**Kick-off: CNC plasma cutting table for 5 × 10 ft sheet**

Small fabrication shops and farm workshops want to cut full sheets themselves instead of buying cut blanks. They have one operator, a forklift or hoist and little floor. We will build about 60 tables a year, at a middle price.

**Work**
- Cut anywhere on a 1,524 × 3,048 mm steel sheet, 1 to 25 mm thick. The heaviest weighs 925 kg with its rolling tolerance.
- Sheets come down from above, so nothing may stand over them during loading.
- With the torch raised, keep 130 mm clear over a 25 mm sheet.
- Traverse at 250 mm/s and move vertically at 60 mm/s. Corners need 2.5 m/s².
- Lost motion at the torch along either horizontal axis: under 0.2 mm.
- Find the sheet's surface before each cut, wet or rusty.
- Survive a full-speed knock against a tipped-up part.

**Place**
- Floor space 2.7 × 4.2 m, moving parts included, plasma source excluded. Dry mass under 800 kg.
- Sparks, abrasive dust and splashes all day. No extraction duct: the table must catch sparks and dross itself.
- One 120 V, 15 A outlet for everything but the plasma source.
- Emergency stops on both long sides and at the operator's end. No restart by itself.
- Room for 300 kg of offcuts underneath, and a place for 30 kg of tools and consumables up to 300 mm high.

**Must fit**
- A 65 A machine torch with a 35 mm barrel. Its 16 mm lead must not bend under 76 mm radius and must come off whole. Torch and lead put 2 kg on the vertical axis.
- The customer's laptop, by USB.

**Our shop**
We are a sheet-metal and welding shop. The press brake folds 2.5 m, and our mill takes nothing longer than half a metre. There is no money for press tools.

---

**What has to be carried and moved**

The bed carries 925 kg of sheet, about 270 kg of water (1.64 × 3.19 m, 51 mm deep) and some 200 kg of pan and slats. The moving gantry, with carriage and torch, is estimated at 76 kg. At 2.5 m/s² it needs 190 N, plus drag.

**1. The gantry moves and the sheet lies still**

A sheet moving under a fixed bridge needs twice its length, 6.1 m, and the floor gives 4.2 m. So a gantry runs 3,124 mm along the bed and a carriage 1,600 mm across it, each 76 mm more than the sheet measures. The decks overhang the frame by 314 mm at the rear, so the gantry parks behind the sheet.

**2. Water catches the dross**

A downdraught bed needs the duct we don't have. A 78 mm high pan of 3 mm steel holds water to 20 mm below the slat tops and empties through a G1 1/4 ball valve. At 3,190 mm it is too long for the brake, so two folded halves are welded together. Pan, combs and slats stay unpainted, because the cutting current returns through them. The water takes a rust inhibitor.

**3. Slats that a straight cut cannot follow**

Twenty-two of the 23 slats are bowed by one pitch, 141 mm, so a straight cut across the bed crosses them instead of running along one. Three combs hold them. A slat's share of the sheet is 396 N over two 786 mm spans: 19,450 N mm / 722 mm³ = 27 MPa. If only a quarter of them bear, it is 108 MPa. They drop into 5.4 mm slots and lift out when worn.

**4. A frame of thin tube**

Legs and rails are 76.2 mm square tube with 2.5 mm walls. Four 50.8 mm bearers and the three top rails carry the pan. Two lower bearers take the offcuts. Pieces under 0.75 m would fall between them, so two folded panels of 3 mm sheet, 400 mm wide with 38 mm lips, close half of the gap behind the rear bearer. One alone bears all 300 kg: 2,943 N × 400 / 8 / 1,073 mm³ = 137 MPa between its lips and 2,943 × 715 / 8 / 2,580 mm³ = 102 MPa along them.

The tool shelf stands on two 5 mm brackets, welded to the front right leg and the lower rail: 168 N × 272 / 3,520 mm³ = 13 MPa.

**5. Y rails under their own roof**

Rails on top of the bed would lie in the sparks. A 20 mm ball rail hangs under each 6 mm deck, which is also its cover. The rail's middle stands 55 mm outside the flat that supports the deck. Carriage position and braking bring a block's load to about 400 N: 400 × 55 / 263 mm³ = 84 MPa, taking only the block's 50.5 mm of deck, less a 6.6 mm screw slot.

We cannot mill long seats. The rail's middle screw has a round hole and the other 28 have 10 mm slots, which take up pitch errors. Each block sits on 1.5 mm of epoxy, cast with the gantry squared, so the gantry's weld distortion does not reach the guides.

**6. Rack and pinion, one motor each side**

A 20 mm ball screw, 17 mm at the root and 3.3 m long, whirls at about 5 rev/s: 50 mm/s at 10 mm lead. Racks have no such limit.

- A NEMA 23 stepper gives 0.8 N m at speed. Through 5:1 and a 30 mm pinion at 90% that is 0.8 × 5 × 0.9 / 0.015 = 240 N. The gearbox also cuts the travel per motor turn from 94 to 18.85 mm.
- Driving one side only leaves 50 N for drag, and the blocks, 210 mm apart, would have to resist drag from a rail 1.9 m away. Two motors give 480 N.
- X uses the same drive. About 15 kg needs 38 N there, so the size is for common parts.

A spring that pressed the pinion into the rack would load the shaft with 250 × 117 / 55 = 532 N, over the gearbox's 500 N running limit. So the 250 N spring holds the drive plate against a nut, set for 0.1 mm of backlash. The shaft then sees only the tooth force: 255 N running and 670 N at stall, against 500 and 700 N allowed. The spring yields at about 710 N of thrust, above the 630 N stall thrust.

**7. A beam that needs no milling**

The beam is 50.8 × 101.6 × 5 mm steel tube. With 150 N of carriage at mid-span it sags 150 × 1852³ / (48 × 206,000 × 1.73 million) = 0.06 mm. A ball rail would want a milled seat, so X runs on two hardened V rails screwed to the tube. Of the four sealed V wheels, the lower two sit on eccentric bushes that take out the play.

**8. A lifter that feels the sheet**

Electrical contact is unreliable on rust and water. The torch plate therefore floats 13 mm on two small guides, and a sensor sees it rise 5 mm. The floating parts press with about 20 N and the lead can add 13 N, which together bend 1 mm sheet about 0.6 mm between slats.

A 12 × 4 ball screw gives 200 mm of stroke, ending 8 mm below the slat tops so that the thinnest sheet still lifts the torch. At 60 mm/s it turns 900 rpm. The slide, with torch and lead, asks at most 50 × 0.004 / 2π = 0.03 N m, and there is no brake. That the motor's detent holds this unpowered must be confirmed by its maker, or a brake added.

**9. A torch that breaks away**

Three balls seat the collar and three magnets hold it with about 170 N. It tilts at 170 × 21 / 188 = 19 N at the tip in the weakest direction and at 38 N straight over a ball, and at least one of three switches opens. The tip can yield about 29 mm. From 250 mm/s the gantry needs about 15 mm: 10 for 40 ms of reaction and 5 for braking with the motors' full 480 N.

**10. Cables, power and stops**

Both drag chains bend at R125 and snap open. The torch lead passes no closed hole, so it lifts out whole. The control box on the lower left rail holds the supplies, four drivers, contactor and safety relay. Three latching stop buttons work the relay: one in each upright and one in the front end panel, beside the control box and 650 mm over the floor. After a stop or a loss of mains, nothing starts before a reset.

**How each family is made**

- Frame, gantry and carriage: sawn tube and laser-cut, folded plate, welded in jigs and powder coated. At 60 a year this needs no dies.
- Pan and bearers: drilled from one template after welding, so their bolts line up.
- Lifter and torch mount: mostly 6061, milled or turned, with a few laser-cut plates. The longest milled piece is 360 mm.
- Pinions: C45, hobbed, with induction-hardened teeth.
- Control box: laser-cut 1.5 mm sheet, folded where it needs flanges, on a 3 mm floor.
- Bought: guides, racks, ball screw, gearboxes, motors, torch, chains and electrics, apart from the motion board, which is made to our own layout.

**Order of assembly**

1. Weld and coat the frame. Fit the control box, then the pan.
2. Screw the rails to the decks from the middle outward. Fit decks and racks.
3. Fit V rails and Y drives to the gantry. Slide it on from the front, square it, cast the beds and close the ends.
4. Hang the carriage, set the lower wheels and fit the X rack.
5. Fit lifter, torch plate, collar and torch.
6. Lay the harness, drop in the slats and test every stop.

For service, a Y drive comes out downward and inward with the gantry parked at the rear.

**Check against the brief**

- Sheet area: met, 1,600 × 3,124 mm of travel. Whether a 65 A torch pierces 25 mm is a question for its maker; if not, such cuts must start at the edge.
- 925 kg sheet: met, slats at 27 to 108 MPa and bearers near 90 MPa, where S235 yields at 235. The bearers sag about 4 mm, which height control must follow.
- Loading from above: met with the gantry at the rear and the sheet against the front, but the torch mount is then only 10 mm behind the sheet. One over length could reach under it, so the carriage must also stand at X home, where the mount is beside the sheet.
- Clearance: met, 153 mm, set by the screw heads under the lifter's foot.
- Speeds and acceleration: met by calculation, 480 N for 190 N on Y and 240 N for 38 N on X. Drag of seals and chains is to be tested.
- Lost motion: 0.1 mm in the teeth, 0.04 mm in the gearbox and 0.04 mm at the drive plate's pivot, 0.18 mm where the mesh is set. Not shown elsewhere: a rack 0.03 mm further from the pinion uses up the rest. The racks must be measured from the rails and shimmed, or the mesh sprung with a stronger gearbox. To be tested along the whole rack.
- Surface finding and full-speed knock: to be tested.
- Floor: met, 2.43 × 3.77 m with the chain at its rear end.
- Mass: estimated at 659 to 714 kg dry, to be weighed.
- Sparks and dross: caught in the water; splash, and dust on the guides and in the control box, are to be tested.
- Supply: met, 700 W behind a 10 A fuse.
- Stops: met, one on each long side and one at the operator's end. The two in the uprights travel with the gantry. The third faces the operator, its head 20 mm in front of the frame; on the side of the front right leg it would face right, 38 mm behind the front. Reach from the operator's end and function are to be tested.
- Offcuts: met. Pieces longer than 0.75 m lie on the lower rails and bearers, shorter ones on the two panels in the rear bay. One bearer under all 300 kg: 2,943 N × 1,662 / 8 / 7,020 mm³ = 87 MPa.
- Tools: met. The gantry passes 441 mm over the shelf and 141 mm over a 300 mm tool, where ISO 13854 asks 120 for an arm. A shelf 120 mm higher would leave 21 mm, which can crush a hand that reaches for the tool. The torch lead keeps clear of the shelf, under the frame.
- Lead: R125 in the chains and R80 at the clips. The free arch to the torch is to be tested.
- USB and torch barrel: met, the collar's bore is 35.1 mm. Price: not costed, which must be done before release.

Weak spots that stay open:
- The steppers have no encoders, so a lost step goes unseen until the next homing. The buyer must say whether closed-loop motors are wanted.
- The deck's tube and rack screws have only ±0.6 mm of room from end to end. Try them on the first table; if they bind, the slots must be wider.
- The lifter's dowel holes are reamed separately, and some pairs may need a reamer through both pieces.
- At X home the torch stands over the pan's wall and must not be lowered there. The control software has to block it.

design.py (build123d, millimetres) builds the pieces and their assembly, and ends with product, the parts list, where each made piece names the folder of its shop programs. Its other words: bodies: what moves as one, the first standing still; joins: how the copies of a body hold; joints: a tree, each at 0 in the pose drawn; holds_by: the pair that keeps a setting, or hand, or load; stops: copies that meet at the end of a range; couples: gears, screws, belts and cables; springs: their two ends; cables: drawn only; order: each copy with the way it comes from, and how far; show: about six seconds of the product at work; in_place: wound, tied or threaded where it sits; carries: the load of its use; yearly: how many are made in a year; spec: the ratings, loads, sizes and flows of such a product; drives: what moves each axis; tools: tool points with their payload; unit: two parts of one bought reducer or screw. Part 1 of 5:

FILE: design.py
"""CNC plasma cutting table for 5 x 10 ft sheet: welded frame and water pan, gantry (Y), carriage (X) and torch lifter (Z)."""
import math
from collections import namedtuple
from functools import cache, partial

from build123d import *


RIGHT, LEFT, BACK, FRONT, UP, DOWN = (1, 0, 0), (-1, 0, 0), (0, 1, 0), (0, -1, 0), (0, 0, 1), (0, 0, -1)
BOTH = (-1, 1)
COARSE, REAM_STOCK = {3: 0.5, 4: 0.7, 5: 0.8, 6: 1, 8: 1.25}, 0.2
Tube = namedtuple("Tube", "w h wall r")
Chain = namedtuple("Chain", "w h side bar r pitch links")
Holes = namedtuple("Holes", "d places way depth blind pitch pilot", defaults=(False, 0, 0))


def tapped(d, places, way, depth, blind=False, pitch=None):
    return Holes(d, places, way, depth, blind, pitch or COARSE[d])


def row(count, pitch, middle=0):
    return [middle + (k - (count - 1) / 2) * pitch for k in range(count)]


def polar(radius, angles):
    return [(radius * math.cos(math.radians(a)), radius * math.sin(math.radians(a))) for a in angles]


def grid(width, height):
    return [(i * width / 2, j * height / 2) for i in BOTH for j in BOTH]


def mirrored(half):
    return [*half, *((-u, v) for u, v in reversed(half))]


# ---- Stock
PANEL_T, TRAY_T, WEB_T, SHEET_T, UPRIGHT_T, CAP_T, LUG_T, PLATE_T = 1.5, 2, 2, 3, 4, 4, 5, 6
WASHER_T, SMALL_WASHER_T = 1.6, 1
TOOTHED = {5: (5.3, 10, 0.6), 6: (6.4, 11, 0.7), 8: (8.4, 15, 0.8)}  # DIN 6798 A: bore, outside, thickness
PLATE_R = 8  # inside bend radius of the 6 mm plate; thinner sheet is bent at its thickness
FRAME_TUBE = Tube(76.2, 76.2, 2.5, 6)
BEARER_TUBE = Tube(50.8, 50.8, 2.5, 5)
SIDE_TUBE = Tube(50.8, 76.2, 6, 9)
SPACER_TUBE = Tube(30, 20, 2, 3)
BEAM_TUBE = Tube(50.8, 101.6, 5, 7)
SOCKET_WAY = 24  # lets a socket reach a nut inside a tube
VENT_D = 5  # lets the air out of each tube that is welded shut

GANTRY_Y, CARRIAGE_X = 931, -816
Y_TRAVEL, X_TRAVEL, Z_TRAVEL, Z_ABOVE = 3124, 1600, 200, 14  # Z reaches 8 under the slats, so that the thinnest sheet lifts the torch

# ---- Frame
FRAME_HALF, FRAME_L, FRAME_TOP, LOWER_Z = 907, 3190, 788, 232
LEG = FRAME_TUBE.w
LEG_X, LEG_L, UPPER_Z = FRAME_HALF - LEG / 2, FRAME_TOP - PLATE_T, FRAME_TOP - LEG / 2
PORTAL_Y = (LEG / 2, FRAME_L / 2, FRAME_L - LEG / 2)  # middle and rear portals
CROSS_L, LONG_L = 2 * (FRAME_HALF - LEG), (FRAME_L - 3 * LEG) / 2
BAY_Y = (LEG + LONG_L / 2, FRAME_L - LEG - LONG_L / 2)
BEARER_Y = (440, 1010, FRAME_L - 1010, FRAME_L - 440)
FOOT_TOE, ANCHOR_D = 74, 13
PANEL_RECESS, PANEL_H = 10, UPPER_Z - LOWER_Z - LEG
STORE_W, STORE_LIP, STORE_X = 400, 38, row(2, 410, -110)  # panels for short offcuts in the rear bay, beside the drain
STORE_L, STORE_Z = (LONG_L - BEARER_TUBE.w) / 2, LOWER_Z + LEG / 2 - FRAME_TUBE.r
LEG_VENT = [Holes(VENT_D, [(-LEG / 2, 0, LOWER_Z - PLATE_T)], RIGHT, FRAME_TUBE.wall)]
RAIL_VENT = [Holes(VENT_D, [(0, 0, -LEG / 2)], UP, FRAME_TUBE.wall)]

# ---- Shelf for tools and consumables up to 300 high, which the gantry passes over; the plasma source stands on the floor behind it
SHELF_X, SHELF_Y, SHELF_Z, SHELF_W, SHELF_L, SHELF_LIP = 1179, 213, 265, 252, 476, 38  # leaves 141 for an arm between a 300 tool and the gantry
SHELF_BRACKET_Y = (38, 380)
SHELF_BRACKET = [(0, -65), (383, -17), (383, 0), (0, 0)]

# ---- Pan and slats
PAN_W, PAN_H, PAN_BOLT_X = 1650, 78, 728
PAN_SEAL_Z, PAN_SEAL_H = 834, 20  # a strip 8 thick shuts the gap between pan and side tube
PAN_FLOOR = FRAME_TOP + SHEET_T
# Pan and bearers are drilled from one template after welding
PAN_HOLES = [Holes(9, [(s * PAN_BOLT_X, BEARER_Y[0], SHEET_T) for s in BOTH], DOWN, SHEET_T)]
BEARER_HOLES = [Holes(11, [(s * PAN_BOLT_X, 0, BEARER_TUBE.h / 2) for s in BOTH], DOWN, BEARER_TUBE.wall),
                Holes(SOCKET_WAY, [(s * PAN_BOLT_X, 0, -BEARER_TUBE.h / 2) for s in BOTH], UP, BEARER_TUBE.wall)]
DRAIN_X, DRAIN_FROM_END, DRAIN_BORE, DRAIN_D, DRAIN_L = 400, 200, 32, 45, 60
DRAIN_THREAD, DRAIN_PITCH, DRAIN_THREAD_L, DRAIN_RELIEF = 41.91, 2.309, 18, (38, 5)  # G1 1/4, sealed with PTFE tape
VALVE_L, VALVE_BALL = 96, 52
WORK_LUG_AT, WORK_LUG_W, WORK_LUG_H, WORK_LUG_HOLES = (660, 250), 70, 50, [(x, -35) for x in row(2, 34)]  # work lead and earth rod
HOLDER_X, HOLDER_FOOT_W, HOLDER_END, COMB_H, COMB_SLOT = 786, 66, 6, 48, 5.4
SLAT_TOP, SLAT_H, SLAT_HALF, SLAT_PITCH, SLAT_FIRST, SLAT_COUNT, STRAIGHT_SLAT_Y = 862, 38, 812, 141, 20, 22, 3155
SLAT_R = (HOLDER_X**2 + SLAT_PITCH**2) / (2 * SLAT_PITCH)  # each slat sits one slot further back in the side combs
COMB_Z = PAN_FLOOR + SHEET_T

# ---- Decks
DECK_IN, DECK_W, DECK_L, DECK_Y = 829, 174, 3538, 1735
DECK_UNDER = FRAME_TOP + SIDE_TUBE.h
DECK_TOP = DECK_UNDER + PLATE_T
SIDE_TUBE_X = FRAME_HALF - LEG + SIDE_TUBE.w / 2
SPACER_X = SIDE_TUBE_X + (SIDE_TUBE.w + SPACER_TUBE.w) / 2  # welded to the side tube, it carries the deck 47 outside the inner screws
TUBE_ROW_X, RACK_X, RAIL_X = 862, 900, 964
TUBE_ROW, RACK_ROW, RAIL_ROW, DECK_SLOT = row(23, 152, 12), row(22, 152, 12), row(29, 120, -17), 24
RAIL_FIXED, RAIL_SLOT = RAIL_ROW[len(RAIL_ROW) // 2], 10  # the middle screw places the rail; slots under the other heads take up the pitch errors of rail and deck
CAP_ROW, CAP_SCREW_IN, CAP_FLANGE, CAP_GAP, CAP_STEP, CAP_DEEP, CAP_SHALLOW = (27, 89, 151), 12, 26, 4, 90, 82, 71
DECK_HOLES = [tapped(6, [(x, s * (DECK_L / 2 - CAP_SCREW_IN), PLATE_T) for x in CAP_ROW for s in BOTH], DOWN, PLATE_T)]
Y_HOME = DECK_Y - Y_TRAVEL / 2
RAIL_L, RAIL_W, RAIL_H, RAIL_HOLES = 3440, 20, 17.5, [(0, RAIL_ROW[0] + 60 * k) for k in range(2 * len(RAIL_ROW) - 1)]  # HGR20T, every second hole used
BLOCK_W, BLOCK_L, BLOCK_H, BLOCK_HOLES, BLOCK_THREAD, BLOCK_Y = 44, 77.5, 30, grid(32, 36), 6, 105  # HGH20CA
BED_T, BED_L = 1.5, 50.5  # epoxy, cast under each block while the gantry stands squared on its rails
BUFFER_D, BUFFER_L, BUFFER_STUD, POST_D, POST_L, POST_THREAD, POST_X, POST_DROP = 25, 20, 12, 20, 39, 15, 103, 55

# ---- Rack drives: x along the motor, y along the rack, z up, from the middle of the pinion
MODULE, TEETH, BACKLASH = 1.5, 20, 0.1
PITCH_R, TOOTH_PITCH = MODULE * TEETH / 2, math.pi * MODULE
RACK, Y_RACK_TEETH, X_RACK_TEETH = 17, 710, 360
SPACER_LENGTH = round(Y_RACK_TEETH * TOOTH_PITCH)
SPACER_HOLES = [Holes(6.6, [(RACK_X - SPACER_X, y, SPACER_TUBE.h / 2) for y in RACK_ROW], DOWN, SPACER_TUBE.h)]
PINION_FROM, PINION_W, PINION_L, HUB_D, SHAFT_D, KEY, KEYWAY_TO = -7, 16, 26, 26, 14, 5, 9.3  # DIN 6885 key 5 x 5
SET_SCREW_Z = (PINION_W + PINION_L) / 2
PINION_HOLES = [tapped(4, [(HUB_D / 2, 0, SET_SCREW_Z)], LEFT, HUB_D / 2 - KEYWAY_TO)]
PINION_DROP = RACK - MODULE + PITCH_R
Y_PINION_Z = DECK_UNDER - SPACER_TUBE.h - PINION_DROP
GEAR_RATIO, GEAR_FACE, GEAR_D, GEAR_L, GEAR_PILOT, GEAR_HOLES = 5, 26, 60, 70, 40, polar(26, (45, 135, 225, 315))
MOTOR, MOTOR_L, MOTOR_FLANGE, MOTOR_PILOT, MOTOR_SHAFT, MOTOR_SHAFT_L, MOTOR_HOLES = 57, 76, 5, 38.1, 6.35, 21, grid(47.14, 47.14)  # NEMA 23
MOTOR_SEAT, MOTOR_PLUG = MOTOR_PILOT + 0.1, (MOTOR / 2 + 5, MOTOR_L - 12)
PIVOT_Y, GUIDE_Y, PIVOT_Z, SWING, SWING_SPARE = -55, 48, -4, 3.6, 1  # the spare swing lets the mesh be set to a rack that lies up to 1.2 high
SHOULDER_D, SHOULDER_L, SHOULDER_THREAD, SHIM_T = 8, 6, 11, 0.8  # the shims are picked to leave the plate 0.2 of play
TAB_Z, TAB_W, TENSION_X, TENSION_Y = -29, 22, 48, 62
DRIVE_PLATE_HOLES = [Holes(5.5, [(GEAR_FACE - LUG_T, y, z) for y, z in GEAR_HOLES], RIGHT, LUG_T), Holes(8.5, [(TENSION_X, TENSION_Y + 0.8, TAB_Z)], UP, LUG_T),
                     Holes(SHOULDER_D, [(GEAR_FACE - LUG_T, PIVOT_Y, PIVOT_Z)], RIGHT, LUG_T)]
# The spring's 250 N hold the drive plate against the mesh nut up to a thrust of 710 N. The tension bolt is turned until the teeth have 0.1 of backlash,
# so the gearbox's shaft bears the tooth force alone: 255 N at the rated thrust, 670 N at stall
SPRING_WIRE, SPRING_D, SPRING_COILS, SPRING_FREE, SPRING_FITTED = 2.8, 17, 7, 46.5, 38.5
WINDOW_HALF = 34
TRUCK_HALF, TRUCK_TOP = 150, DECK_UNDER - BLOCK_H - BED_T - Y_PINION_Z
WEB_EDGE = [(42, -36), (46, -32), (46, -17)]  # lower edge of the plates that carry a drive
DRIVE_MOUNT = tapped(6, [(GEAR_FACE, y, PIVOT_Z) for y in (PIVOT_Y, GUIDE_Y)], RIGHT, PLATE_T)
BLOCK_SCREWS = [(RAIL_X - RACK_X + x, s * BLOCK_Y + y) for s in BOTH for x, y in BLOCK_HOLES]
TRUCK_HOLES = {s: [tapped(6, [(GEAR_FACE, screw, PIVOT_Z)], RIGHT, PLATE_T), Holes(5.5, [(x, y, TRUCK_TOP) for x, y in BLOCK_SCREWS if s * y > 0], DOWN, PLATE_T),
                   tapped(8, [(GEAR_FACE, s * BLOCK_Y, PIVOT_Z)], RIGHT, PLATE_T, pitch=1)] for s, screw in zip(BOTH, (PIVOT_Y, GUIDE_Y))}
TRUCK_HOLES[1].append(tapped(6, [(TENSION_X, TENSION_Y, TRUCK_TOP)], DOWN, PLATE_T))
SENSOR_LONG, SENSOR_MEDIUM, SENSOR_SHORT = 60, 40, 22
SENSOR_GAP, FLAG_H, FLAG_L = 1, 4, 8  # each home flag is the head of a carbon steel M6 bolt, which its sensor is sure to see at 1.6
SIDE_TUBE_HOLES = [tapped(6, [(TUBE_ROW_X - SIDE_TUBE_X, y, SIDE_TUBE.h / 2) for y in TUBE_ROW], DOWN, SIDE_TUBE.wall),
                   Holes(12, [(DECK_IN + CAP_ROW[0] - SIDE_TUBE_X, s * (DECK_L / 2 - CAP_SCREW_IN), SIDE_TUBE.h / 2) for s in BOTH], DOWN, SIDE_TUBE.wall),  # under the end cap screws
                   tapped(6, [(SIDE_TUBE.w / 2, s * (Y_TRAVEL / 2 + BLOCK_Y), Y_PINION_Z + PIVOT_Z - FRAME_TOP - SIDE_TUBE.h / 2) for s in BOTH], LEFT, SIDE_TUBE.wall)]

# ---- Gantry, from the middle of the beam; the uprights from the beam's end
BEAM_Z, BEAM_HALF, BEAM_FACE = 1171, 926, BEAM_TUBE.w / 2
INNER_LINE, INNER_HALVES = [(86, -411), (86, -294), (4, -74), (4, 66)], (156, 156, 98, 77)
OUTER_LINE, OUTER_HALVES = [(68, 64), (68, -77), (173, -301), (150, -461)], (63, 91, 146, 90)
WEB_Y, WEB_TOP = 60, 57
BEAM_PORT_D, WEB_PORT, WEB_PORT_D = 30, (36, -45), 32  # cable ways; the web's passes an M23 plug
WEB_CLIPS = [((123, -330), 0), ((92, -192), 14)]  # screw and lean of the clips that hold the torch lead behind the left upright
V_RAIL_L, V_RAIL_T, V_RAIL_H, V_APEX, V_SCREW_Z, V_ROW = 1800, 4.8, 20, 54, 41, row(24, 75)
V_Y = -BEAM_FACE - V_RAIL_T / 2
X_RACK_TOP, X_RACK_HOLE, X_RACK_SINK, X_RACK_ROW = 16, 7, 6, row(12, 150)
X_DRIVE_Y, X_DRIVE_Z = BEAM_FACE + RACK / 2, X_RACK_TOP - PINION_DROP
FLAG_X, FLAG_Y = 888, 8
X_BUFFER, X_OVERRUN = (68, 34), 2  # the carriage meets a buffer so far past either end of its travel
BEAM_HOLES = [tapped(5, [(x, -BEAM_FACE, s * V_SCREW_Z) for s in BOTH for x in V_ROW], BACK, BEAM_TUBE.wall),
              tapped(5, [(x, BEAM_FACE, X_RACK_TOP - X_RACK_HOLE) for x in X_RACK_ROW], FRONT, BEAM_TUBE.wall),
              tapped(6, [(s * FLAG_X, FLAG_Y, BEAM_TUBE.h / 2) for s in BOTH], DOWN, BEAM_TUBE.wall)]

# ---- Carriage, from the middle of the beam
WHEEL_D, WHEEL_W, WHEEL_ROOT, WHEEL_BORE, WHEEL_RACE, WHEEL_X = 30.7, 11.1, 12.7, 9.53, 16, 61  # size 2 V wheel
WHEEL_Z = V_APEX + WHEEL_ROOT
CARRIAGE_BACK = -40
CARRIAGE_FRONT = CARRIAGE_BACK - PLATE_T
CARRIAGE_OUTLINE = mirrored([(65, -80), (77, -60), (63, -31), (63, 31), (77, 60), (65, 80)])
BUSH_D, BUSH_SHANK, BUSH_SHANK_L, BUSH_BORE, ECCENTRIC = 15, 9.5, 11, 6.1, 0.6
BUSH_COLLAR = V_Y - WHEEL_W / 2 - CARRIAGE_BACK
ECCENTRIC_HOLES = [Holes(BUSH_BORE, [(-ECCENTRIC, 0, 0)], UP, BUSH_COLLAR + BUSH_SHANK_L), Holes(3, [(BUSH_D / 2, 0, BUSH_COLLAR / 2)], LEFT, 6)]
BRIDGE_Z, BRIDGE_HALF, BRIDGE_NECK, BRIDGE_NECK_Y = 59, 88, 42, -2
BRIDGE_TOP, BRIDGE_BACK = BRIDGE_Z + PLATE_T, X_DRIVE_Y + GEAR_FACE + PLATE_T
STRIKER_X = BEAM_HALF - BUFFER_L - X_OVERRUN - CARRIAGE_X - X_TRAVEL  # an ear on the bridge reaches the right buffer
X_SENSOR_X = -FLAG_X - CARRIAGE_X
BRIDGE_HOLES = [DRIVE_MOUNT, tapped(8, [(FLAG_Y - X_DRIVE_Y, -X_SENSOR_X, BRIDGE_TOP - X_DRIVE_Z)], DOWN, PLATE_T, pitch=1)]
TENSION_LUG_HOLES = [tapped(6, [(0, 0, 0)], DOWN, PLATE_T)]
LEAD_ARM_Y = 45
LEAD_ARM = [(-30, BRIDGE_TOP), (40, BRIDGE_TOP), (40, 146), (70, 150), (120, 162), (120, 184), (94, 184), (62, 168), (20, 182), (-30, 182)]
FINGER_X, FINGER_Z, FINGER_H = LEAD_ARM[4][0] + LUG_T, (LEAD_ARM[4][1] + LEAD_ARM[5][1]) / 2, LEAD_ARM[5][1] - LEAD_ARM[4][1]
FINGER_L, LOOP_CLIP_Y = 92, -83  # the arm's end is bent forward over the beam, and holds the sensors' loops clear of the V rail
LEAD_D, LEAD_R, LEAD_CLIP, LEAD_CLIP_RISE, LEAD_CLIP_LEAN = 16, 80, (109, 174), 19, 25  # the lead must not be bent under R76
CARRIAGE_BLOCK, CARRIAGE_BOND = (-12, 117), (30, 80)
PLUG_BLOCK, PLUG_BLOCK_HOLES, PORT_X, PORT_Y = (60, 90, 30), [(0, y) for y in row(2, 44)], row(2, 30), row(4, 22)
PLUG_D, PLUG_L, TRUNK_PLUG_D, TRUNK_PLUG_L, TRUNK_PLUG_Z = 15, 30, 26, 45, 17.5  # M12 and M23
POWER_PORT = (PORT_X[1], PORT_Y[3])  # an M23 among the M12: on the gantry it feeds both motors of the carriage, by nine poles
LEAD_ARM_HOLES = [tapped(4, [(x, 0, z) for x, z in (LEAD_CLIP, *((CARRIAGE_BLOCK[0], CARRIAGE_BLOCK[1] + y) for _, y in PLUG_BLOCK_HOLES))], BACK, LUG_T),
                  tapped(5, [(CARRIAGE_BOND[0], 0, CARRIAGE_BOND[1])], BACK, LUG_T), tapped(4, [(FINGER_X, LOOP_CLIP_Y, FINGER_Z)], RIGHT, LUG_T)]

# ---- Lifter, from the ball screw's axis at the underside of the foot plate
LIFTER_Z, LIFTER_H, LIFTER_W, LIFTER_BACK, LIFTER_FRONT, END_T = 1044, 380, 80, 44, -30, 10
LIFTER_Y = CARRIAGE_FRONT - LIFTER_BACK
BODY_L, BODY_FLOOR, BODY_WALL, BODY_EDGE, HEAD_W = LIFTER_H - 2 * END_T, 34, 5, 4, 86
GUIDE_W, GUIDE_H, GUIDE_L, GUIDE_Z, GUIDE_SEAT = 42, 9.5, 270, 147, 5  # SRS15W
GUIDE_HOLES, GUIDE_SCREWS = ([(x, z) for z in levels for x in row(2, 23)] for levels in (row(7, 40), row(4, 80)))
RUNNER_W, RUNNER_L, RUNNER_H, RUNNER_HOLES, RUNNER_THREAD = 60, 55.5, 16, grid(45, 20), 4.5  # SRS15WM
SADDLE_Z, SADDLE_H, SADDLE_FRONT, SADDLE_BACK, WING_BACK = 235, 60, -26, BODY_FLOOR - RUNNER_H, -3.5
SADDLE_OUTLINE = mirrored([(63, SADDLE_FRONT), (63, WING_BACK), (32, WING_BACK), (32, SADDLE_BACK)])
SADDLE_R, LEAD_IN = 8.5, 0.5
# The torch plate floats on two MGN9H guides, whose blocks sit on the saddle; heights from the saddle's underside
FLOAT_X, FLOAT, FLOAT_RAIL_W, FLOAT_RAIL_H, FLOAT_RAIL_L, FLOAT_RAIL_Z, FLOAT_RAIL_HOLES = 52, 13, 9, 6.5, 55, 30.5, row(3, 20)
FLOAT_BLOCK_W, FLOAT_BLOCK_L, FLOAT_BLOCK_H, FLOAT_BLOCK_Z, FLOAT_BLOCK_HOLES, FLOAT_BLOCK_THREAD = 20, 39.9, 10, 36, grid(15, 16), 3
FLOAT_BLOCK_SCREWS = [(s * FLOAT_X + x, FLOAT_BLOCK_Z + z) for s in BOTH for x, z in FLOAT_BLOCK_HOLES]
FLOAT_SENSOR_Z, FLOAT_POST_Y = 8, -14  # the sensor loses the end of the right rail after 5 of lift
FLOAT_LUG_W, FLOAT_LUG_L, FLOAT_LUG_H, FLOAT_LUG_SCREWS = 18, 32, 38, (16, 30)
PLATE_BACK = SADDLE_FRONT - FLOAT_BLOCK_H
DOWEL_D, DOWEL_L, DOWEL_DEPTH = 4, 16, 8
SCREW_D, SCREW_LEAD, JOURNAL_D, SCREW_END_D = 12, 4, 8, 6  # SFU1204
NUT_D, NUT_L, NUT_FLANGE_D, NUT_FLANGE_T, NUT_FLATS, NUT_CIRCLE = 22, 27, 42, 8, 30, 32
NUT_HOLES = polar(NUT_CIRCLE / 2, (45, 135, 225, 315))
BEARING_D, BEARING_W, BEARING_SPLIT, BEARING_LAND = 22, 7, 12.5, 18  # 608 and 708
HOUSING_Z, HOUSING_H, HOUSING_W, RETAINER, RETAINER_HOLES, SPACER_L = 306, 20, 68, 35, grid(25, 25), 4
HOUSING_TOP, NUT_SEAT, SPACER_BORE, FOOT_SEAT = HOUSING_Z + HOUSING_H, NUT_D + 0.1, JOURNAL_D + 0.2, BEARING_D + 0.02
FOOT_FLOAT = 1  # the foot bearing slides in its seat, so only the upper pair locates the screw
BEARING_PROUD, FOOT_JOURNAL = 0.2, JOURNAL_D + 0.008  # the retainer bears on the outer rings, not on the housing
THRUST_SEAT, THRUST_TOP = 2 * BEARING_W - BEARING_PROUD, HOUSING_TOP + BEARING_PROUD
COUPLING_D, COUPLING_L, COUPLING_Z = 20, 25, 344
Z_SENSOR, Z_STOP, Z_STOP_L, Z_STOP_GAP = (26, -10), (-26, -10), 55, 0.5  # the stop bolt is set to meet the saddle before the sensor does
END_SCREWS = [(x, (LIFTER_BACK + BODY_FLOOR) / 2) for x in row(3, 28)]
HOUSING_SCREWS = [(x, HOUSING_Z + HOUSING_H / 2) for x in row(2, 36)]
END_DOWELS, HOUSING_DOWELS = [(x, END_SCREWS[0][1]) for x in row(2, 28)], [(x, HOUSING_SCREWS[0][1]) for x in row(2, 56)]
BODY_DOWEL_HOLES = Holes(DOWEL_D, [(x, BODY_FLOOR, z) for x, z in HOUSING_DOWELS], BACK, LIFTER_BACK - BODY_FLOOR)
BODY_END_DOWEL_HOLES = [Holes(DOWEL_D, [(x, y, z) for x, y in END_DOWELS], way, DOWEL_DEPTH, True, pilot=0.5) for z, way in ((END_T, UP), (LIFTER_H - END_T, DOWN))]
END_DOWEL_HOLES = Holes(DOWEL_D, [(x, y, END_T) for x, y in END_DOWELS], DOWN, END_T)
HOUSING_DOWEL_HOLES = Holes(DOWEL_D, [(x, BODY_FLOOR, z - HOUSING_Z) for x, z in HOUSING_DOWELS], FRONT, DOWEL_DEPTH, True, pilot=0.5)
MOUNT_SCREWS, MOUNT_SEAT = [(x, BEAM_Z - LIFTER_Z + z) for x, z in grid(56, 90)], 4.5
COVER_TOP_SCREWS, COVER_FOOT_SCREWS = [(x, HOUSING_Z + HOUSING_H / 2) for x in row(2, 48)], [(x, END_T / 2) for x in row(2, 64)]
BODY_HOLES = [tapped(4, [(x, BODY_FLOOR, GUIDE_Z + z) for x, z in GUIDE_SCREWS], BACK, LIFTER_BACK - BODY_FLOOR),
              Holes(5.5, [(x, BODY_FLOOR, z) for x, z in MOUNT_SCREWS + HOUSING_SCREWS], BACK, LIFTER_BACK - BODY_FLOOR)]
BODY_COUNTERBORES = Holes(10, [(x, BODY_FLOOR, z) for x, z in MOUNT_SCREWS], BACK, LIFTER_BACK - BODY_FLOOR - MOUNT_SEAT, True)
BODY_END_HOLES = [tapped(4, [(x, y, z) for x, y in END_SCREWS], way, 12, True) for z, way in ((END_T, UP), (LIFTER_H - END_T, DOWN))]
END_HOLES = Holes(4.5, [(x, y, END_T) for x, y in END_SCREWS], DOWN, END_T)
HEAD_HOLES = [END_HOLES, tapped(4, [(x, y, END_T) for x, y in MOTOR_HOLES], DOWN, END_T)]
FOOT_HOLES = [END_HOLES, tapped(4, [(x, LIFTER_FRONT, z) for x, z in COVER_FOOT_SCREWS], BACK, 10, True)]
HOUSING_HOLES = [tapped(3, [(x, y, HOUSING_H) for x, y in RETAINER_HOLES], DOWN, 9, True), tapped(8, [(*Z_SENSOR, HOUSING_H)], DOWN, HOUSING_H, pitch=1),
                 tapped(6, [(*Z_STOP, HOUSING_H)], DOWN, HOUSING_H), tapped(5, [(x, BODY_FLOOR, z - HOUSING_Z) for x, z in HOUSING_SCREWS], FRONT, 12, True),
                 tapped(4, [(x, LIFTER_FRONT, z - HOUSING_Z) for x, z in COVER_TOP_SCREWS], BACK, 10, True)]
SADDLE_SCREWS = [(x, SADDLE_H / 2 + z) for x, z in RUNNER_HOLES]
SADDLE_HOLES = [tapped(4, [(x, y, SADDLE_H) for x, y in NUT_HOLES], DOWN, 10, True), tapped(6, [(*Z_SENSOR, SADDLE_H)], DOWN, FLAG_L + 2, True),
                tapped(5, [(-FLOAT_X, FLOAT_POST_Y, SADDLE_H)], DOWN, 12, True),
                Holes(4.5, [(x, SADDLE_FRONT, z) for x, z in SADDLE_SCREWS], BACK, SADDLE_BACK - SADDLE_FRONT),
                Holes(3.4, [(x, SADDLE_FRONT, z) for x, z in FLOAT_BLOCK_SCREWS], BACK, WING_BACK - SADDLE_FRONT),
                tapped(8, [(FLOAT_X, SADDLE_FRONT, FLOAT_SENSOR_Z)], BACK, WING_BACK - SADDLE_FRONT, pitch=1)]
SADDLE_COUNTERBORES = Holes(8, [(x, SADDLE_FRONT, z) for x, z in SADDLE_SCREWS], BACK, -SADDLE_BACK - SADDLE_FRONT, True)
CARRIAGE_HOLES = [Holes(BUSH_BORE, [(x, 0, z) for x, z in grid(2 * WHEEL_X, 2 * WHEEL_Z)], BACK, PLATE_T),
                  tapped(5, [(x, 0, z + LIFTER_Z - BEAM_Z) for x, z in MOUNT_SCREWS], BACK, PLATE_T)]

# ---- Torch mount, from the torch's axis at the underside of the collar base
TORCH_AHEAD, COLLAR_Z, COLLAR_D, COLLAR_OPENING, BASE_T, TANG_W = 99, 1211, 100, 46, 12, 64
TANG_Y = TORCH_AHEAD + PLATE_BACK - PLATE_T
TORCH_PLATE = mirrored([(36, -5), (62, 34), (62, 106), (59, 112), (62, 138), (25, 175)])
SADDLE_UNDER = LIFTER_Z + SADDLE_Z - SADDLE_H / 2 - COLLAR_Z
FLOAT_RAIL_SCREWS = [(s * FLOAT_X, SADDLE_UNDER + FLOAT_RAIL_Z + z) for s in BOTH for z in FLOAT_RAIL_HOLES[::2]]
TANG_SCREWS = [(x, BASE_T / 2) for x in row(3, 22)]
WIRE_CLIPS = [(-34, 111), (20, 131)]
SEAT_TOP, COLLAR_GAP, FLANGE_T = BASE_T + LUG_T, 0.5, 9
SLEEVE_D, SLEEVE_H, NECK_D, NECK_H, TORCH_D, TORCH_BORE = 68, 46, 52, 52, 35, 35.1
COLLAR_PROFILE = [(NECK_D - 2, NECK_H), (NECK_D, NECK_H - 1), (NECK_D, SLEEVE_H), (SLEEVE_D - 2, SLEEVE_H), (SLEEVE_D, SLEEVE_H - 1), (SLEEVE_D, FLANGE_T),
                  (COLLAR_D - 2, FLANGE_T), (COLLAR_D, FLANGE_T - 1), (COLLAR_D, 0)]
POST_ANGLES, SWITCH_ANGLES, CLAMP_ANGLES, CLAMP_Z = (30, 150, 270), (90, 210, 330), (228, 312), 36
GUIDE_POSTS, CRASH_SWITCHES, GUIDE_POST_D, GUIDE_POST_L, GUIDE_POST_THREAD = polar(42, POST_ANGLES), polar(42, SWITCH_ANGLES), 6, 45, 9.5
POST_PLAY, FLUTE_D = 3, 24  # the flutes pass the posts' heads: a knock tilts the collar by up to 9 degrees, 29 at the tip; the axes stop in 16
SEAT_SCREWS, PLUNGER_D, PLUNGER_L = polar(32, POST_ANGLES), 3, 2  # each crash switch is screwed in 0.13 past its switching point
BALLS, BALL_D, BALL_SEAT = polar(42, (0, 120, 240)), 8, 4.8
MAGNETS, MAGNET_D, MAGNET_H = polar(35, (60, 180, 300)), 20, 6  # they seat the collar with about 170 N, which bears 13 N from the lead
BALL_RISE = math.sqrt(BALL_D**2 - BALL_SEAT**2) / 2
BREAKAWAY = GUIDE_POST_L - LUG_T - COLLAR_GAP - FLANGE_T
TORCH_PLATE_HOLES = [Holes(5.5, [(x, 0, z) for x, z in TANG_SCREWS], BACK, PLATE_T), Holes(4.5, [(x, 0, z) for x, z in FLOAT_RAIL_SCREWS], BACK, PLATE_T),
                     tapped(4, [(x, 0, z) for x, z in WIRE_CLIPS] + [(-FLOAT_X, 0, SADDLE_UNDER + SADDLE_H + z) for z in FLOAT_LUG_SCREWS], BACK, PLATE_T)]
FLOAT_LUG_HOLES = [Holes(4.5, [(0, 0, z) for z in FLOAT_LUG_SCREWS], BACK, SHEET_T), Holes(GUIDE_POST_D + 1, [(0, FLOAT_POST_Y - PLATE_BACK, 0)], UP, SHEET_T)]
BASE_HOLES = [tapped(5, [(x, y, BASE_T) for x, y in GUIDE_POSTS], DOWN, BASE_T), Holes(4.5, [(x, y, BASE_T) for x, y in SEAT_SCREWS], DOWN, BASE_T),
              tapped(5, [(x, TANG_Y, z) for x, z in TANG_SCREWS], FRONT, 12, True)]
SEAT_HOLES = [Holes(BALL_SEAT, [(x, y, LUG_T) for x, y in BALLS], DOWN, LUG_T), Holes(GUIDE_POST_D + 0.2, [(x, y, LUG_T) for x, y in GUIDE_POSTS], DOWN, LUG_T),
              tapped(4, [(x, y, LUG_T) for x, y in SEAT_SCREWS], DOWN, LUG_T)]
COLLAR_POCKETS = [Holes(BALL_D + 0.1, [(x, y, 0) for x, y in BALLS], UP, BALL_RISE + BALL_D / 2 - COLLAR_GAP, True),
                  Holes(MAGNET_D + 0.1, [(x, y, 0) for x, y in MAGNETS], UP, MAGNET_H, True)]
COLLAR_HOLES = [Holes(GUIDE_POST_D + POST_PLAY, [(x, y, 0) for x, y in GUIDE_POSTS], UP, FLANGE_T), tapped(8, [(x, y, 0) for x, y in CRASH_SWITCHES], UP, FLANGE_T, pitch=1),
                *(tapped(6, [(x * SLEEVE_D / 2, y * SLEEVE_D / 2, CLAMP_Z)], (-x, -y, 0), 17) for x, y in polar(1, CLAMP_ANGLES))]
TIP_Z, CAP_D, CAP_L, BARREL_L, RELIEF_NUT, RELIEF_R, RELIEF_ANGLE, RELIEF_RIBS = 1040, 24, 32, 310, 32, 150, 34, 7

# ---- Drag chains and their trays
# Their crossbars snap open, so the torch lead is laid in whole; a divider parts it from the other cables. links: in the moving and in the fixed run, as drawn
CHAIN_R = 125  # 7.8 diameters of the torch lead
CHAINS = {"Y": Chain(73, 35, 8, 5, CHAIN_R, 46, (26, 9)), "X": Chain(50, 24, 6, 3, CHAIN_R, 30, (27, 1))}
CHAIN_END_L, CHAIN_END_HOLES, CHAIN_SCREW, CLINCH_D = 40, row(2, 24), 30, 5.4
CHAIN_LEAD = {axis: (chain.links[0] - chain.links[1]) * chain.pitch for axis, chain in CHAINS.items()}
Y_CHAIN_X, Y_CHAIN_Z, Y_CHAIN_FROM = -955, 684, 240
Y_TRAY_FROM, Y_TRAY_L, Y_TRAY_W, TRAY_LIP = 1560, 2000, 84, 25
Y_ARM_Z, Y_TRAY_Z = Y_CHAIN_Z + CHAINS["Y"].h / 2, Y_CHAIN_Z - 2 * CHAIN_R - CHAINS["Y"].h / 2 - TRAY_T
Y_CHAIN_FIXED = GANTRY_Y + Y_CHAIN_FROM + CHAIN_LEAD["Y"]
X_CHAIN_Y, X_CHAIN_Z, X_CHAIN_FROM = 125, -67, 180  # this chain lies on its side, behind the beam
X_TRAY_ENDS, X_TRAY_LIPS, X_TRAY_GAP, X_TRAY_LANE, X_TRAY_WINDOWS = (-1010, 1075), (36, 49), 90, 48, (row(3, 330, -375), 290)
X_TRAY_NEAR, X_TRAY_FAR = X_CHAIN_Y - CHAINS["X"].h / 2 - 6, X_CHAIN_Y + 2 * CHAIN_R + CHAINS["X"].h / 2 + TRAY_T
X_TRAY_Z, X_CHAIN_FIXED = X_CHAIN_Z - CHAINS["X"].w / 2 - 2 * TRAY_T, CARRIAGE_X + X_CHAIN_FROM + CHAIN_LEAD["X"]
TRAY_LUG_X, TRAY_LUG_H, X_ARM_Z = 958, (30, 10), 3
GANTRY_BLOCK, GANTRY_BOND, Y_ARM_FRONT, Y_ARM_WALL = (5, 10), (-33, -36), -48, (85, TRUCK_HALF)
Y_TRAY_HOLES = [Holes(CLINCH_D, [(x, Y_CHAIN_FIXED - CHAIN_SCREW - Y_TRAY_FROM, TRAY_T) for x in CHAIN_END_HOLES], DOWN, TRAY_T)]
X_TRAY_HOLES = [Holes(CLINCH_D, [(X_CHAIN_FIXED - CHAIN_SCREW, X_TRAY_FAR, X_CHAIN_Z - X_TRAY_Z + z) for z in CHAIN_END_HOLES], FRONT, TRAY_T)]
Y_ARM_HOLES = [tapped(4, [(x, Y_CHAIN_FROM - CHAIN_SCREW, 0) for x in CHAIN_END_HOLES] + [(GANTRY_BLOCK[0], GANTRY_BLOCK[1] + y, 0) for _, y in PLUG_BLOCK_HOLES], UP, LUG_T),
               tapped(5, [(*GANTRY_BOND, 0)], UP, LUG_T), Holes(10, [(-RACK_X - x - Y_CHAIN_X, y, 0) for x, y in BLOCK_SCREWS if y > 0], UP, LUG_T)]  # a key reaches the block's screws
X_ARM_HOLES = [tapped(4, [(X_CHAIN_FROM - CHAIN_SCREW, X_CHAIN_Y + CHAINS["X"].h / 2, X_CHAIN_Z + z) for z in CHAIN_END_HOLES], BACK, LUG_T)]

# ---- Emergency stops: one in each upright, 775 over the floor, and one in the front end panel at 650, beside the controller
STOP_D, STOP_L, STOP_HOLE = 22, 40, 22.3
UPRIGHT_STOP_Y, UPRIGHT_STOP_DOWN = -85, 95  # down the outer plate from its knee
END_STOP_X, END_STOP_Z = -740, 650

# ---- Controller, from the middle of its underside
BOX_X, BOX_Y, BOX_W, BOX_D, BOX_H, BOX_FLANGE, BOX_EDGE = -888, 328, 280, 400, 282, 19, 11
BOX_Z, BOX_IN = LOWER_Z + LEG / 2, BOX_D / 2 - PANEL_T
BOX_END_SCREWS = [(x, BOX_H / 2 + z) for x, z in grid(BOX_W - 2 * BOX_EDGE, BOX_H - 28)]
BOX_LID_SCREWS = grid(BOX_W - 2 * BOX_EDGE, BOX_D - 80) + [(s * (BOX_W / 2 - BOX_EDGE), 0) for s in BOTH]
BOX_BOLTS = [(40, s * 150) for s in BOTH]
SUPPLY_48, SUPPLY_48_AT, SUPPLY_48_PITCH = (41, 225, 124), (96, 62), 150
SUPPLY_24, SUPPLY_24_AT, SUPPLY_24_PITCH = (30, 99, 82), (96, -112), 74
DRIVER, DRIVER_EARS, DRIVERS_AT = (34, 100, 75.5), 56, [(-45, 35 + 42 * k) for k in range(4)]
CONTACTOR, CONTACTOR_EARS, CONTACTOR_AT = (45, 58, 57), 36, (50, -65)
RELAY, RELAY_EARS, RELAY_AT = (22, 94, 100), 53, (-30, -80)
EARTH_BAR, EARTH_BAR_EARS, EARTH_BAR_AT = (14, 88, 14), 50, (40, 70)
TERMINALS, TERMINALS_EARS, TERMINALS_AT = (30, 104, 32), 59, [(-55, -35), (-22, -125)]  # power, signals
GLANDS_AT, GLAND_D, TRUNK_D = [(-103, -160), (-103, -126), (-103, -92)], 20, 12
EARTH_AT, BOND_AT, REAR_BOND_AT, LID_BOND_AT = (62, 0), (90, 200), (25, 200), (40, 120)
LID_EAVE, LID_HOOD, LID_DRIP = 2, 25, 12  # the lid stands out over the front, and further over the sockets at the rear
FAN, FAN_T, FILTER_T, FAN_AT, FAN_HOLES = 60, 25, 8, (-40, 75), grid(50, 50)
RESET_AT, RESET_D, EARTH_POST_AT, CHARGER_AT, CHARGER_L = (-57, 249), 19, (-58, 162), (-65, 123), 30
Socket = namedtuple("Socket", "x z w h deep ears")
USB, INLET, PLASMA_SOCKET = Socket(-79, 42, 12, 13, 22, 14), Socket(70, 200, 28, 48, 30, 31), Socket(-60, 200, 24, 24, 22, 19)
BOARD_W, BOARD_H, BOARD_T, BOARD_AT, BOARD_HOLES, STANDOFF_L = 170, 110, 1.6, (-50, 195), [(x, y) for x in row(3, 80) for y in row(2, 100)], 10
HEADER_ROW, HEADER_SUPPLY, HEADER_STOP, HEADER_SENSORS, HEADER_DRIVER, HEADER_PLASMA, MODULE_AT = 41, -72, -61, -45, 12, -58, (34, 24)
FLOOR_STUDS = ([(x + s * DRIVER_EARS, y) for x, y in DRIVERS_AT for s in BOTH] + [(CONTACTOR_AT[0], CONTACTOR_AT[1] + s * CONTACTOR_EARS) for s in BOTH]
               + [(x + s * TERMINALS_EARS, y) for x, y in TERMINALS_AT for s in BOTH] + [(RELAY_AT[0] + s * RELAY_EARS, RELAY_AT[1]) for s in BOTH]
               + [(EARTH_BAR_AT[0], EARTH_BAR_AT[1] + s * EARTH_BAR_EARS) for s in BOTH])
SUPPLY_SCREWS = [(x, y + s * pitch / 2) for (x, y), pitch in ((SUPPLY_48_AT, SUPPLY_48_PITCH), (SUPPLY_24_AT, SUPPLY_24_PITCH)) for s in BOTH]
FLOOR_HOLES = [Holes(4, [(x, y, SHEET_T) for x, y in FLOOR_STUDS], DOWN, SHEET_T), Holes(5, [(*EARTH_AT, SHEET_T)], DOWN, SHEET_T)]
EAR_T, SOCKET_EAR_T, STANDOFF_D, TERMINAL_DEPTH, STUD_L = 3.5, 7, 4.2, 4, 12

# ---- Harness
SIGNAL_D, CORE_D, WIRE_D, MOTOR_CABLE_D, WORK_LEAD_D = 1.6, 2.8, 3, 6, 10  # 0.35 mm2, 1.5 mm2, 3 x 0.14 mm2, 4 x 0.75 mm2, 16 mm2
WORK_PLUG_D, CLIP_WALL, WIRE_CLIP_D, WIRE_CLIP_RISE, TRUNK_CLIP_RISE = 28, 1.5, 7, 10, 15
CLIP_PAD, CLIP_PAD_Y, CLIP_PAD_Z, CLIP_PAD_ROW = 56, (650, 1270), LOWER_Z - LEG / 2 - LUG_T, row(2, 20)
LEAD_PAD_X, LEAD_PAD_Z = row(3, 450), BOX_Z - BEARER_TUBE.h - LUG_T  # under the bearer, out of the stored steel's way
CLIP_PAD_HOLES = [tapped(4, [(0, y, 0) for y in CLIP_PAD_ROW], UP, LUG_T)]
WIRE_EYE, LEAD_EYE = (WIRE_CLIP_RISE, WIRE_CLIP_D / 2 + CLIP_WALL), (LEAD_CLIP_RISE, LEAD_D / 2 + CLIP_WALL)
TRUNK_Z, STOP_CABLE_D = CLIP_PAD_Z - TRUNK_D / 2 - CLIP_WALL, 6
MOTOR_GAP, KNEE_Z = (MOTOR / 2 + WEB_Y - WEB_T) / 2, INNER_LINE[1][1]  # cables climb between motor and web
BOX_RAIL_HOLES = [Holes(d, [(BOX_Y + y - BAY_Y[0], -(BOX_X + x + LEG_X), s * LEG / 2) for x, y in BOX_BOLTS], (0, 0, -s), FRAME_TUBE.wall) for d, s in ((6.6, 1), (SOCKET_WAY, -1))]


# ======== Features that the pieces share; each works on the piece being built
SUB, KEEP = Mode.SUBTRACT, Mode.INTERSECT
STANDING = (Align.CENTER, Align.CENTER, Align.MIN)
ALONG = {"x": RIGHT, "y": BACK, "z": UP}


def across(axis, at):
    """The sketch plane across an axis: (y, z) across x, (x, z) across y, (x, y) across z."""
    return {"x": Plane.YZ.offset(at), "y": Plane.XZ.offset(-at), "z": Plane.XY.offset(at)}[axis]


def span(size, middle=0):
    return middle - size / 2, middle + size / 2


def slab(xs, ys, zs, mode=Mode.ADD):
    with Locations((xs[0], ys[0], zs[0])):
        Box(xs[1] - xs[0], ys[1] - ys[0], zs[1] - zs[0], align=Align.MIN, mode=mode)


def disc(d, start, end, mode=Mode.ADD, places=((0, 0),)):
    with Locations(*[(x, y, start) for x, y in places]):
        Cylinder(d / 2, end - start, align=STANDING, mode=mode)


def prism(axis, outline, start, end, mode=Mode.ADD, radius=0):
    with BuildSketch(across(axis, start)) as sketch:
        Polygon(*outline, align=None)
        if radius:
            fillet(sketch.vertices(), radius)
    extrude(sketch.sketch, end - start, dir=ALONG[axis], mode=mode)


def hexagon(flats, start, end, mode=Mode.ADD):
    prism("z", polar(flats / math.sqrt(3), range(0, 360, 60)), start, end, mode)


def turned(profile, mode=Mode.ADD):
    """A profile of (diameter, z), revolved about z."""
    with BuildSketch(Plane.XZ) as sketch:
        Polygon(*[(d / 2, z) for d, z in profile], align=None)
    revolve(sketch.sketch, Axis.Z, mode=mode)


def tube(section, axis, start, end):
    with BuildSketch(across(axis, start)) as sketch:
        RectangleRounded(section.w, section.h, section.r)
        RectangleRounded(section.w - 2 * section.wall, section.h - 2 * section.wall, section.r - section.wall, mode=SUB)
    extrude(sketch.sketch, end - start, dir=ALONG[axis])


def drill(*tables):
    """Plain and tapped holes; a blind tapped hole is drilled three pitches deeper, a blind reamed one by its pilot."""
    for holes in tables:
        with Locations(*[Plane(p, z_dir=holes.way) for p in holes.places]):
            Cylinder(holes.d / 2, holes.depth, align=STANDING, mode=SUB)
            if holes.pitch and holes.blind:
                Cylinder((holes.d - holes.pitch) / 2, holes.depth + 3 * holes.pitch, align=STANDING, mode=SUB)
            if holes.pilot:
                pilot_d = holes.d - REAM_STOCK
                Cylinder(pilot_d / 2, holes.depth + holes.pilot, align=STANDING, mode=SUB)
                with Locations((0, 0, holes.depth + holes.pilot)):
                    Cone(pilot_d / 2, 0, 0.3 * pilot_d, align=STANDING, mode=SUB)

def folded(axis, line, t, halves, middle=0, r=None):
    """Sheet bent about lines along an axis. line is one skin, with the metal on its left; halves is half the width, at each point if it flares."""
    plane, wide, r = across(axis, middle), Vector(ALONG[axis]), r or t
    halves = halves if isinstance(halves, tuple) else (halves,) * len(line)
    points = [plane.from_local_coords(p) for p in line]
    ways = [(b - a).normalized() for a, b in zip(points, points[1:])]
    turns = [0, *(math.atan2(a.cross(b).dot(plane.z_dir), a.dot(b)) for a, b in zip(ways, ways[1:])), 0]
    radii = [r + t if turn > 0 else -r for turn in turns]
    setbacks = [radius * math.tan(turn / 2) for radius, turn in zip(radii, turns)]
    for k, way in enumerate(ways):
        left = plane.z_dir.cross(way)
        a, b = points[k] + way * setbacks[k], points[k + 1] - way * setbacks[k + 1]
        wa, wb = wide * halves[k], wide * halves[k + 1]
        extrude(Face(Wire.make_polygon([a - wa, a + wa, b + wb, b - wb])), t, dir=left)
        if turns[k + 1]:
            edge = Face(Wire.make_polygon([b - wb, b + wb, b + wb + left * t, b - wb + left * t]))
            revolve(edge, Axis(b + left * radii[k + 1], plane.z_dir * turns[k + 1]), abs(math.degrees(turns[k + 1])))


def channel(axis, width, lip, t, length, middle=0):
    folded(axis, [(-width / 2, lip), (-width / 2, 0), (width / 2, 0), (width / 2, lip)], t, length / 2, middle)


# ======== Frame
@cache
def make_leg():
    with BuildPart() as leg:
        tube(FRAME_TUBE, "z", 0, LEG_L)
        split(bisect_by=Plane((0, 0, LEG_L - LEG / 2), z_dir=(1, 0, -1)))
        drill(*LEG_VENT)
    return leg.part


@cache
def make_top_rail():
    with BuildPart() as rail:
        tube(FRAME_TUBE, "x", -FRAME_HALF, FRAME_HALF)
        for s in BOTH:
            split(bisect_by=Plane((s * LEG_X, 0, 0), z_dir=(-s, 0, 1)))
        drill(*RAIL_VENT)
    return rail.part


@cache
def make_cross_rail():
    with BuildPart() as rail:
        tube(FRAME_TUBE, "x", *span(CROSS_L))
        drill(*RAIL_VENT)
    return rail.part


@cache
def make_long_rail():
    with BuildPart() as rail:
        tube(FRAME_TUBE, "x", *span(LONG_L))
        drill(*RAIL_VENT)
    return rail.part


def make_controller_rail():
    with BuildPart() as rail:
        tube(FRAME_TUBE, "x", *span(LONG_L))
        drill(*BOX_RAIL_HOLES)
    return rail.part


@cache
def make_bearer():  # four carry the pan, two the stored steel
    with BuildPart() as bearer:
        tube(BEARER_TUBE, "x", *span(CROSS_L))
        drill(*BEARER_HOLES)
    return bearer.part


@cache
def make_side_tube():
    with BuildPart() as side:
        tube(SIDE_TUBE, "y", *span(DECK_L))
        drill(*SIDE_TUBE_HOLES)
    return side.part


@cache
def make_foot():
    with BuildPart() as foot:
        prism("z", mirrored([(LEG / 2, -LEG / 2 - FOOT_TOE), (LEG / 2, LEG / 2)]), 0, PLATE_T, radius=4)
        disc(ANCHOR_D, 0, PLATE_T, SUB, [(0, -(LEG + FOOT_TOE) / 2)])
    return foot.part


def make_end_panel():
    with BuildPart() as panel:
        slab(span(CROSS_L), (0, PANEL_T), span(PANEL_H))
        drill(Holes(STOP_HOLE, [(END_STOP_X, 0, END_STOP_Z - (UPPER_Z + LOWER_Z) / 2)], BACK, PANEL_T))
    return panel.part


@cache
def make_store_panel():
    with BuildPart() as panel:
        channel("y", STORE_W, STORE_LIP, SHEET_T, STORE_L)
    return panel.part


def make_shelf():
    with BuildPart() as shelf:
        channel("y", SHELF_W, SHELF_LIP, SHEET_T, SHELF_L)
    return shelf.part


@cache
def make_shelf_bracket():
    with BuildPart() as bracket:
        prism("y", SHELF_BRACKET, 0, LUG_T)
    return bracket.part


def make_y_tray():
    with BuildPart() as tray:
        channel("y", Y_TRAY_W, TRAY_LIP, TRAY_T, Y_TRAY_L, Y_TRAY_L / 2)
        drill(*Y_TRAY_HOLES)
    return tray.part


@cache
def make_tray_bracket():
    reach = FRAME_HALF + Y_CHAIN_X - Y_TRAY_W / 2
    with BuildPart() as bracket:
        prism("y", [(0, 0), (reach, 0), (reach, -15), (0, -60)], *span(LUG_T))
    return bracket.part


@cache
def make_clip_pad():  # the rail's wall is too thin to tap
    with BuildPart() as pad:
        slab(span(CLIP_PAD), span(CLIP_PAD), (0, LUG_T))
        fillet(pad.edges().filter_by(Axis.Z), 6)
        drill(*CLIP_PAD_HOLES)
    return pad.part


# ======== Pan and slats
def pan_half():
    channel("y", PAN_W, PAN_H, SHEET_T, FRAME_L / 2, FRAME_L / 4)
    drill(*PAN_HOLES)


def make_pan_front():
    with BuildPart() as pan:
        pan_half()
    return pan.part


def make_pan_rear():
    with BuildPart() as pan:
        pan_half()
        disc(DRAIN_BORE, 0, SHEET_T, SUB, [(-DRAIN_X, DRAIN_FROM_END)])
    return pan.part


@cache
def make_pan_end():
    with BuildPart() as wall:
        slab(span(PAN_W), (-SHEET_T, 0), (0, PAN_H))
        fillet(wall.edges().filter_by(Axis.Y).group_by(Axis.Z)[0], 2 * SHEET_T)
    return wall.part


@cache
def make_pan_seal():  # as squeezed
    with BuildPart() as seal:
        slab((PAN_W / 2, FRAME_HALF - LEG), span(FRAME_L), (0, PAN_SEAL_H))
    return seal.part


def make_work_lug():  # takes the cutting current back from sheet, slats and pan
    with BuildPart() as lug:
        folded("x", [(WORK_LUG_H, 0), (0, 0), (0, -WORK_LUG_H)], LUG_T, WORK_LUG_W / 2)
        fillet(lug.edges().filter_by(Axis.Y).group_by(Axis.Z)[0], 10)
        drill(Holes(9, [(x, 0, z) for x, z in WORK_LUG_HOLES], BACK, LUG_T))
    return lug.part


def make_drain_nipple():
    shoulder = DRAIN_THREAD_L + DRAIN_RELIEF[1]
    with BuildPart() as nipple:
        turned([(DRAIN_BORE, 0), (DRAIN_THREAD - 3, 0), (DRAIN_THREAD, 1.5), (DRAIN_THREAD, DRAIN_THREAD_L), (DRAIN_RELIEF[0], DRAIN_THREAD_L),
                (DRAIN_RELIEF[0], shoulder), (DRAIN_D, shoulder), (DRAIN_D, DRAIN_L), (DRAIN_BORE, DRAIN_L)])
    return nipple.part


def make_valve_body():
    with BuildPart() as body:
        hexagon(50, *span(VALVE_L))
        disc(62, *span(VALVE_BALL))
        with Locations(Plane.YZ):
            Cylinder(10, 40, align=STANDING)
            Cylinder(5.05, 40, align=STANDING, mode=SUB)
        Sphere(VALVE_BALL / 2 + 0.05, mode=SUB)
        disc(DRAIN_BORE, *span(VALVE_L), SUB)
        disc(DRAIN_THREAD, VALVE_L / 2 - DRAIN_THREAD_L, VALVE_L / 2, SUB)
    return body.part


def make_valve_ball():
    with BuildPart() as ball:
        Sphere(VALVE_BALL / 2)
        with Locations(Plane.XZ):
            Cylinder(DRAIN_BORE / 2, VALVE_BALL, mode=SUB)
        disc(10, DRAIN_BORE / 2 + 2, 44)
        slab(span(20), (-10, 120), (40.1, 44))
    return ball.part


@cache
def make_holder_foot():
    with BuildPart() as foot:
        slab(span(HOLDER_FOOT_W), (HOLDER_END, FRAME_L - HOLDER_END), (0, SHEET_T))
    return foot.part


@cache
def make_holder_comb():
    slots = [SLAT_FIRST + k * SLAT_PITCH for k in range(SLAT_COUNT + 1)] + [STRAIGHT_SLAT_Y]
    with BuildPart() as comb:
        slab(span(LUG_T), (HOLDER_END, FRAME_L - HOLDER_END), (0, COMB_H))
        with Locations(*[(0, y, SLAT_TOP - SLAT_H - COMB_Z) for y in slots]):
            Box(LUG_T, COMB_SLOT, SLAT_H, align=STANDING, mode=SUB)
    return comb.part


@cache
def make_slat():
    sweep_angle = math.degrees(math.asin(SLAT_HALF / SLAT_R))
    centre = Axis((0, SLAT_R, 0), UP)
    with BuildPart() as slat:
        with BuildSketch(Plane.YZ, mode=Mode.PRIVATE) as section:
            Rectangle(SHEET_T, SLAT_H, align=(Align.CENTER, Align.MIN))
        revolve(section.sketch.rotate(centre, -sweep_angle), centre, 2 * sweep_angle)
    return slat.part


def make_straight_slat():
    with BuildPart() as slat:
        Box(2 * SLAT_HALF, SHEET_T, SLAT_H, align=STANDING)
    return slat.part


# ======== Decks and Y guides
@cache
def make_deck():
    with BuildPart() as deck:
        with BuildSketch():
            Rectangle(DECK_W, DECK_L, align=(Align.MIN, Align.CENTER))
            with Locations(*[(TUBE_ROW_X - DECK_IN, y) for y in TUBE_ROW], *[(RACK_X - DECK_IN, y) for y in RACK_ROW]):
                SlotOverall(DECK_SLOT, 6.6, mode=SUB)
            with Locations((RAIL_X - DECK_IN, RAIL_FIXED)):
                Circle(3.3, mode=SUB)
            with Locations(*[(RAIL_X - DECK_IN, y) for y in RAIL_ROW if y != RAIL_FIXED]):
                SlotOverall(RAIL_SLOT, 6.6, rotation=90, mode=SUB)
        extrude(amount=PLATE_T)
        drill(*DECK_HOLES)
    return deck.part


@cache
def make_end_cap_right():
    with BuildPart() as cap:
        folded("x", [(-CAP_GAP, -CAP_DEEP), (-CAP_GAP, 0), (CAP_FLANGE, 0)], CAP_T, DECK_W / 2, DECK_W / 2)
        slab((CAP_STEP, DECK_W), (-CAP_GAP - CAP_T, 0), (-CAP_DEEP, -CAP_SHALLOW), SUB)
        disc(6.6, 0, CAP_T, SUB, [(x, CAP_SCREW_IN) for x in CAP_ROW])
    return cap.part


@cache
def make_end_cap_left():
    with BuildPart() as cap:
        mirror(make_end_cap_right(), Plane.YZ)
    return cap.part


@cache
def make_buffer_post():
    with BuildPart() as post:
        turned([(0, 0), (POST_D, 0), (POST_D, POST_L - 1), (POST_D - 2, POST_L), (0, POST_L)])
        drill(tapped(6, [(0, 0, POST_L)], DOWN, POST_THREAD, True))
    return post.part


@cache
def make_buffer():
    with BuildPart() as buffer:
        turned([(0, -BUFFER_STUD), (6, -BUFFER_STUD), (6, 0), (BUFFER_D, 0), (BUFFER_D, BUFFER_L - 1), (BUFFER_D - 2, BUFFER_L), (0, BUFFER_L)])
    return buffer.part


@cache
def make_rack_spacer():
    with BuildPart() as spacer:
        tube(SPACER_TUBE, "y", *span(SPACER_LENGTH))
        drill(*SPACER_HOLES)
    return spacer.part


def rack(teeth):
    """Along y, its back at z = 0 and its teeth down, with half a gap at each end."""
    slope, half = math.tan(math.radians(20)), teeth * TOOTH_PITCH / 2
    root, tip = TOOTH_PITCH / 4 + 1.25 * MODULE * slope, TOOTH_PITCH / 4 - MODULE * slope
    floor = 2.25 * MODULE - RACK
    flanks = [(y + dy, z) for y in row(teeth, TOOTH_PITCH) for dy, z in ((-root, floor), (-tip, -RACK), (tip, -RACK), (root, floor))]
    side = Face(Wire.make_polygon([(-RACK / 2, y, z) for y, z in [(-half, 0), (-half, floor), *flanks, (half, floor), (half, 0)]]))
    extrude(side, RACK, dir=RIGHT, clean=False)


@cache
def make_y_rack():
    with BuildPart() as bar:
        rack(Y_RACK_TEETH)
        disc(6, -11, 0, SUB, [(0, y) for y in RACK_ROW])
    return bar.part


def make_x_rack():
    places = [(RACK / 2, y, -X_RACK_HOLE) for y in X_RACK_ROW]
    with BuildPart() as bar:
        rack(X_RACK_TEETH)
        drill(Holes(5.5, places, LEFT, RACK), Holes(9.5, places, LEFT, X_RACK_SINK))
    return bar.part


def rail_section(width, height, play=0):
    """A profile rail, hanging from z = 0, with a ball groove in each side."""
    w = width / 2 + play
    return mirrored([(w, 0), (w, -0.4 * height + play), (w - 0.15 * height, -0.55 * height), (w - 0.15 * height, -0.65 * height), (w, -0.8 * height), (w, -height - play)])


@cache
def make_y_rail():
    with BuildPart() as rail:
        prism("y", rail_section(RAIL_W, RAIL_H), *span(RAIL_L))
        disc(6, -10, 0, SUB, RAIL_HOLES)
    return rail.part
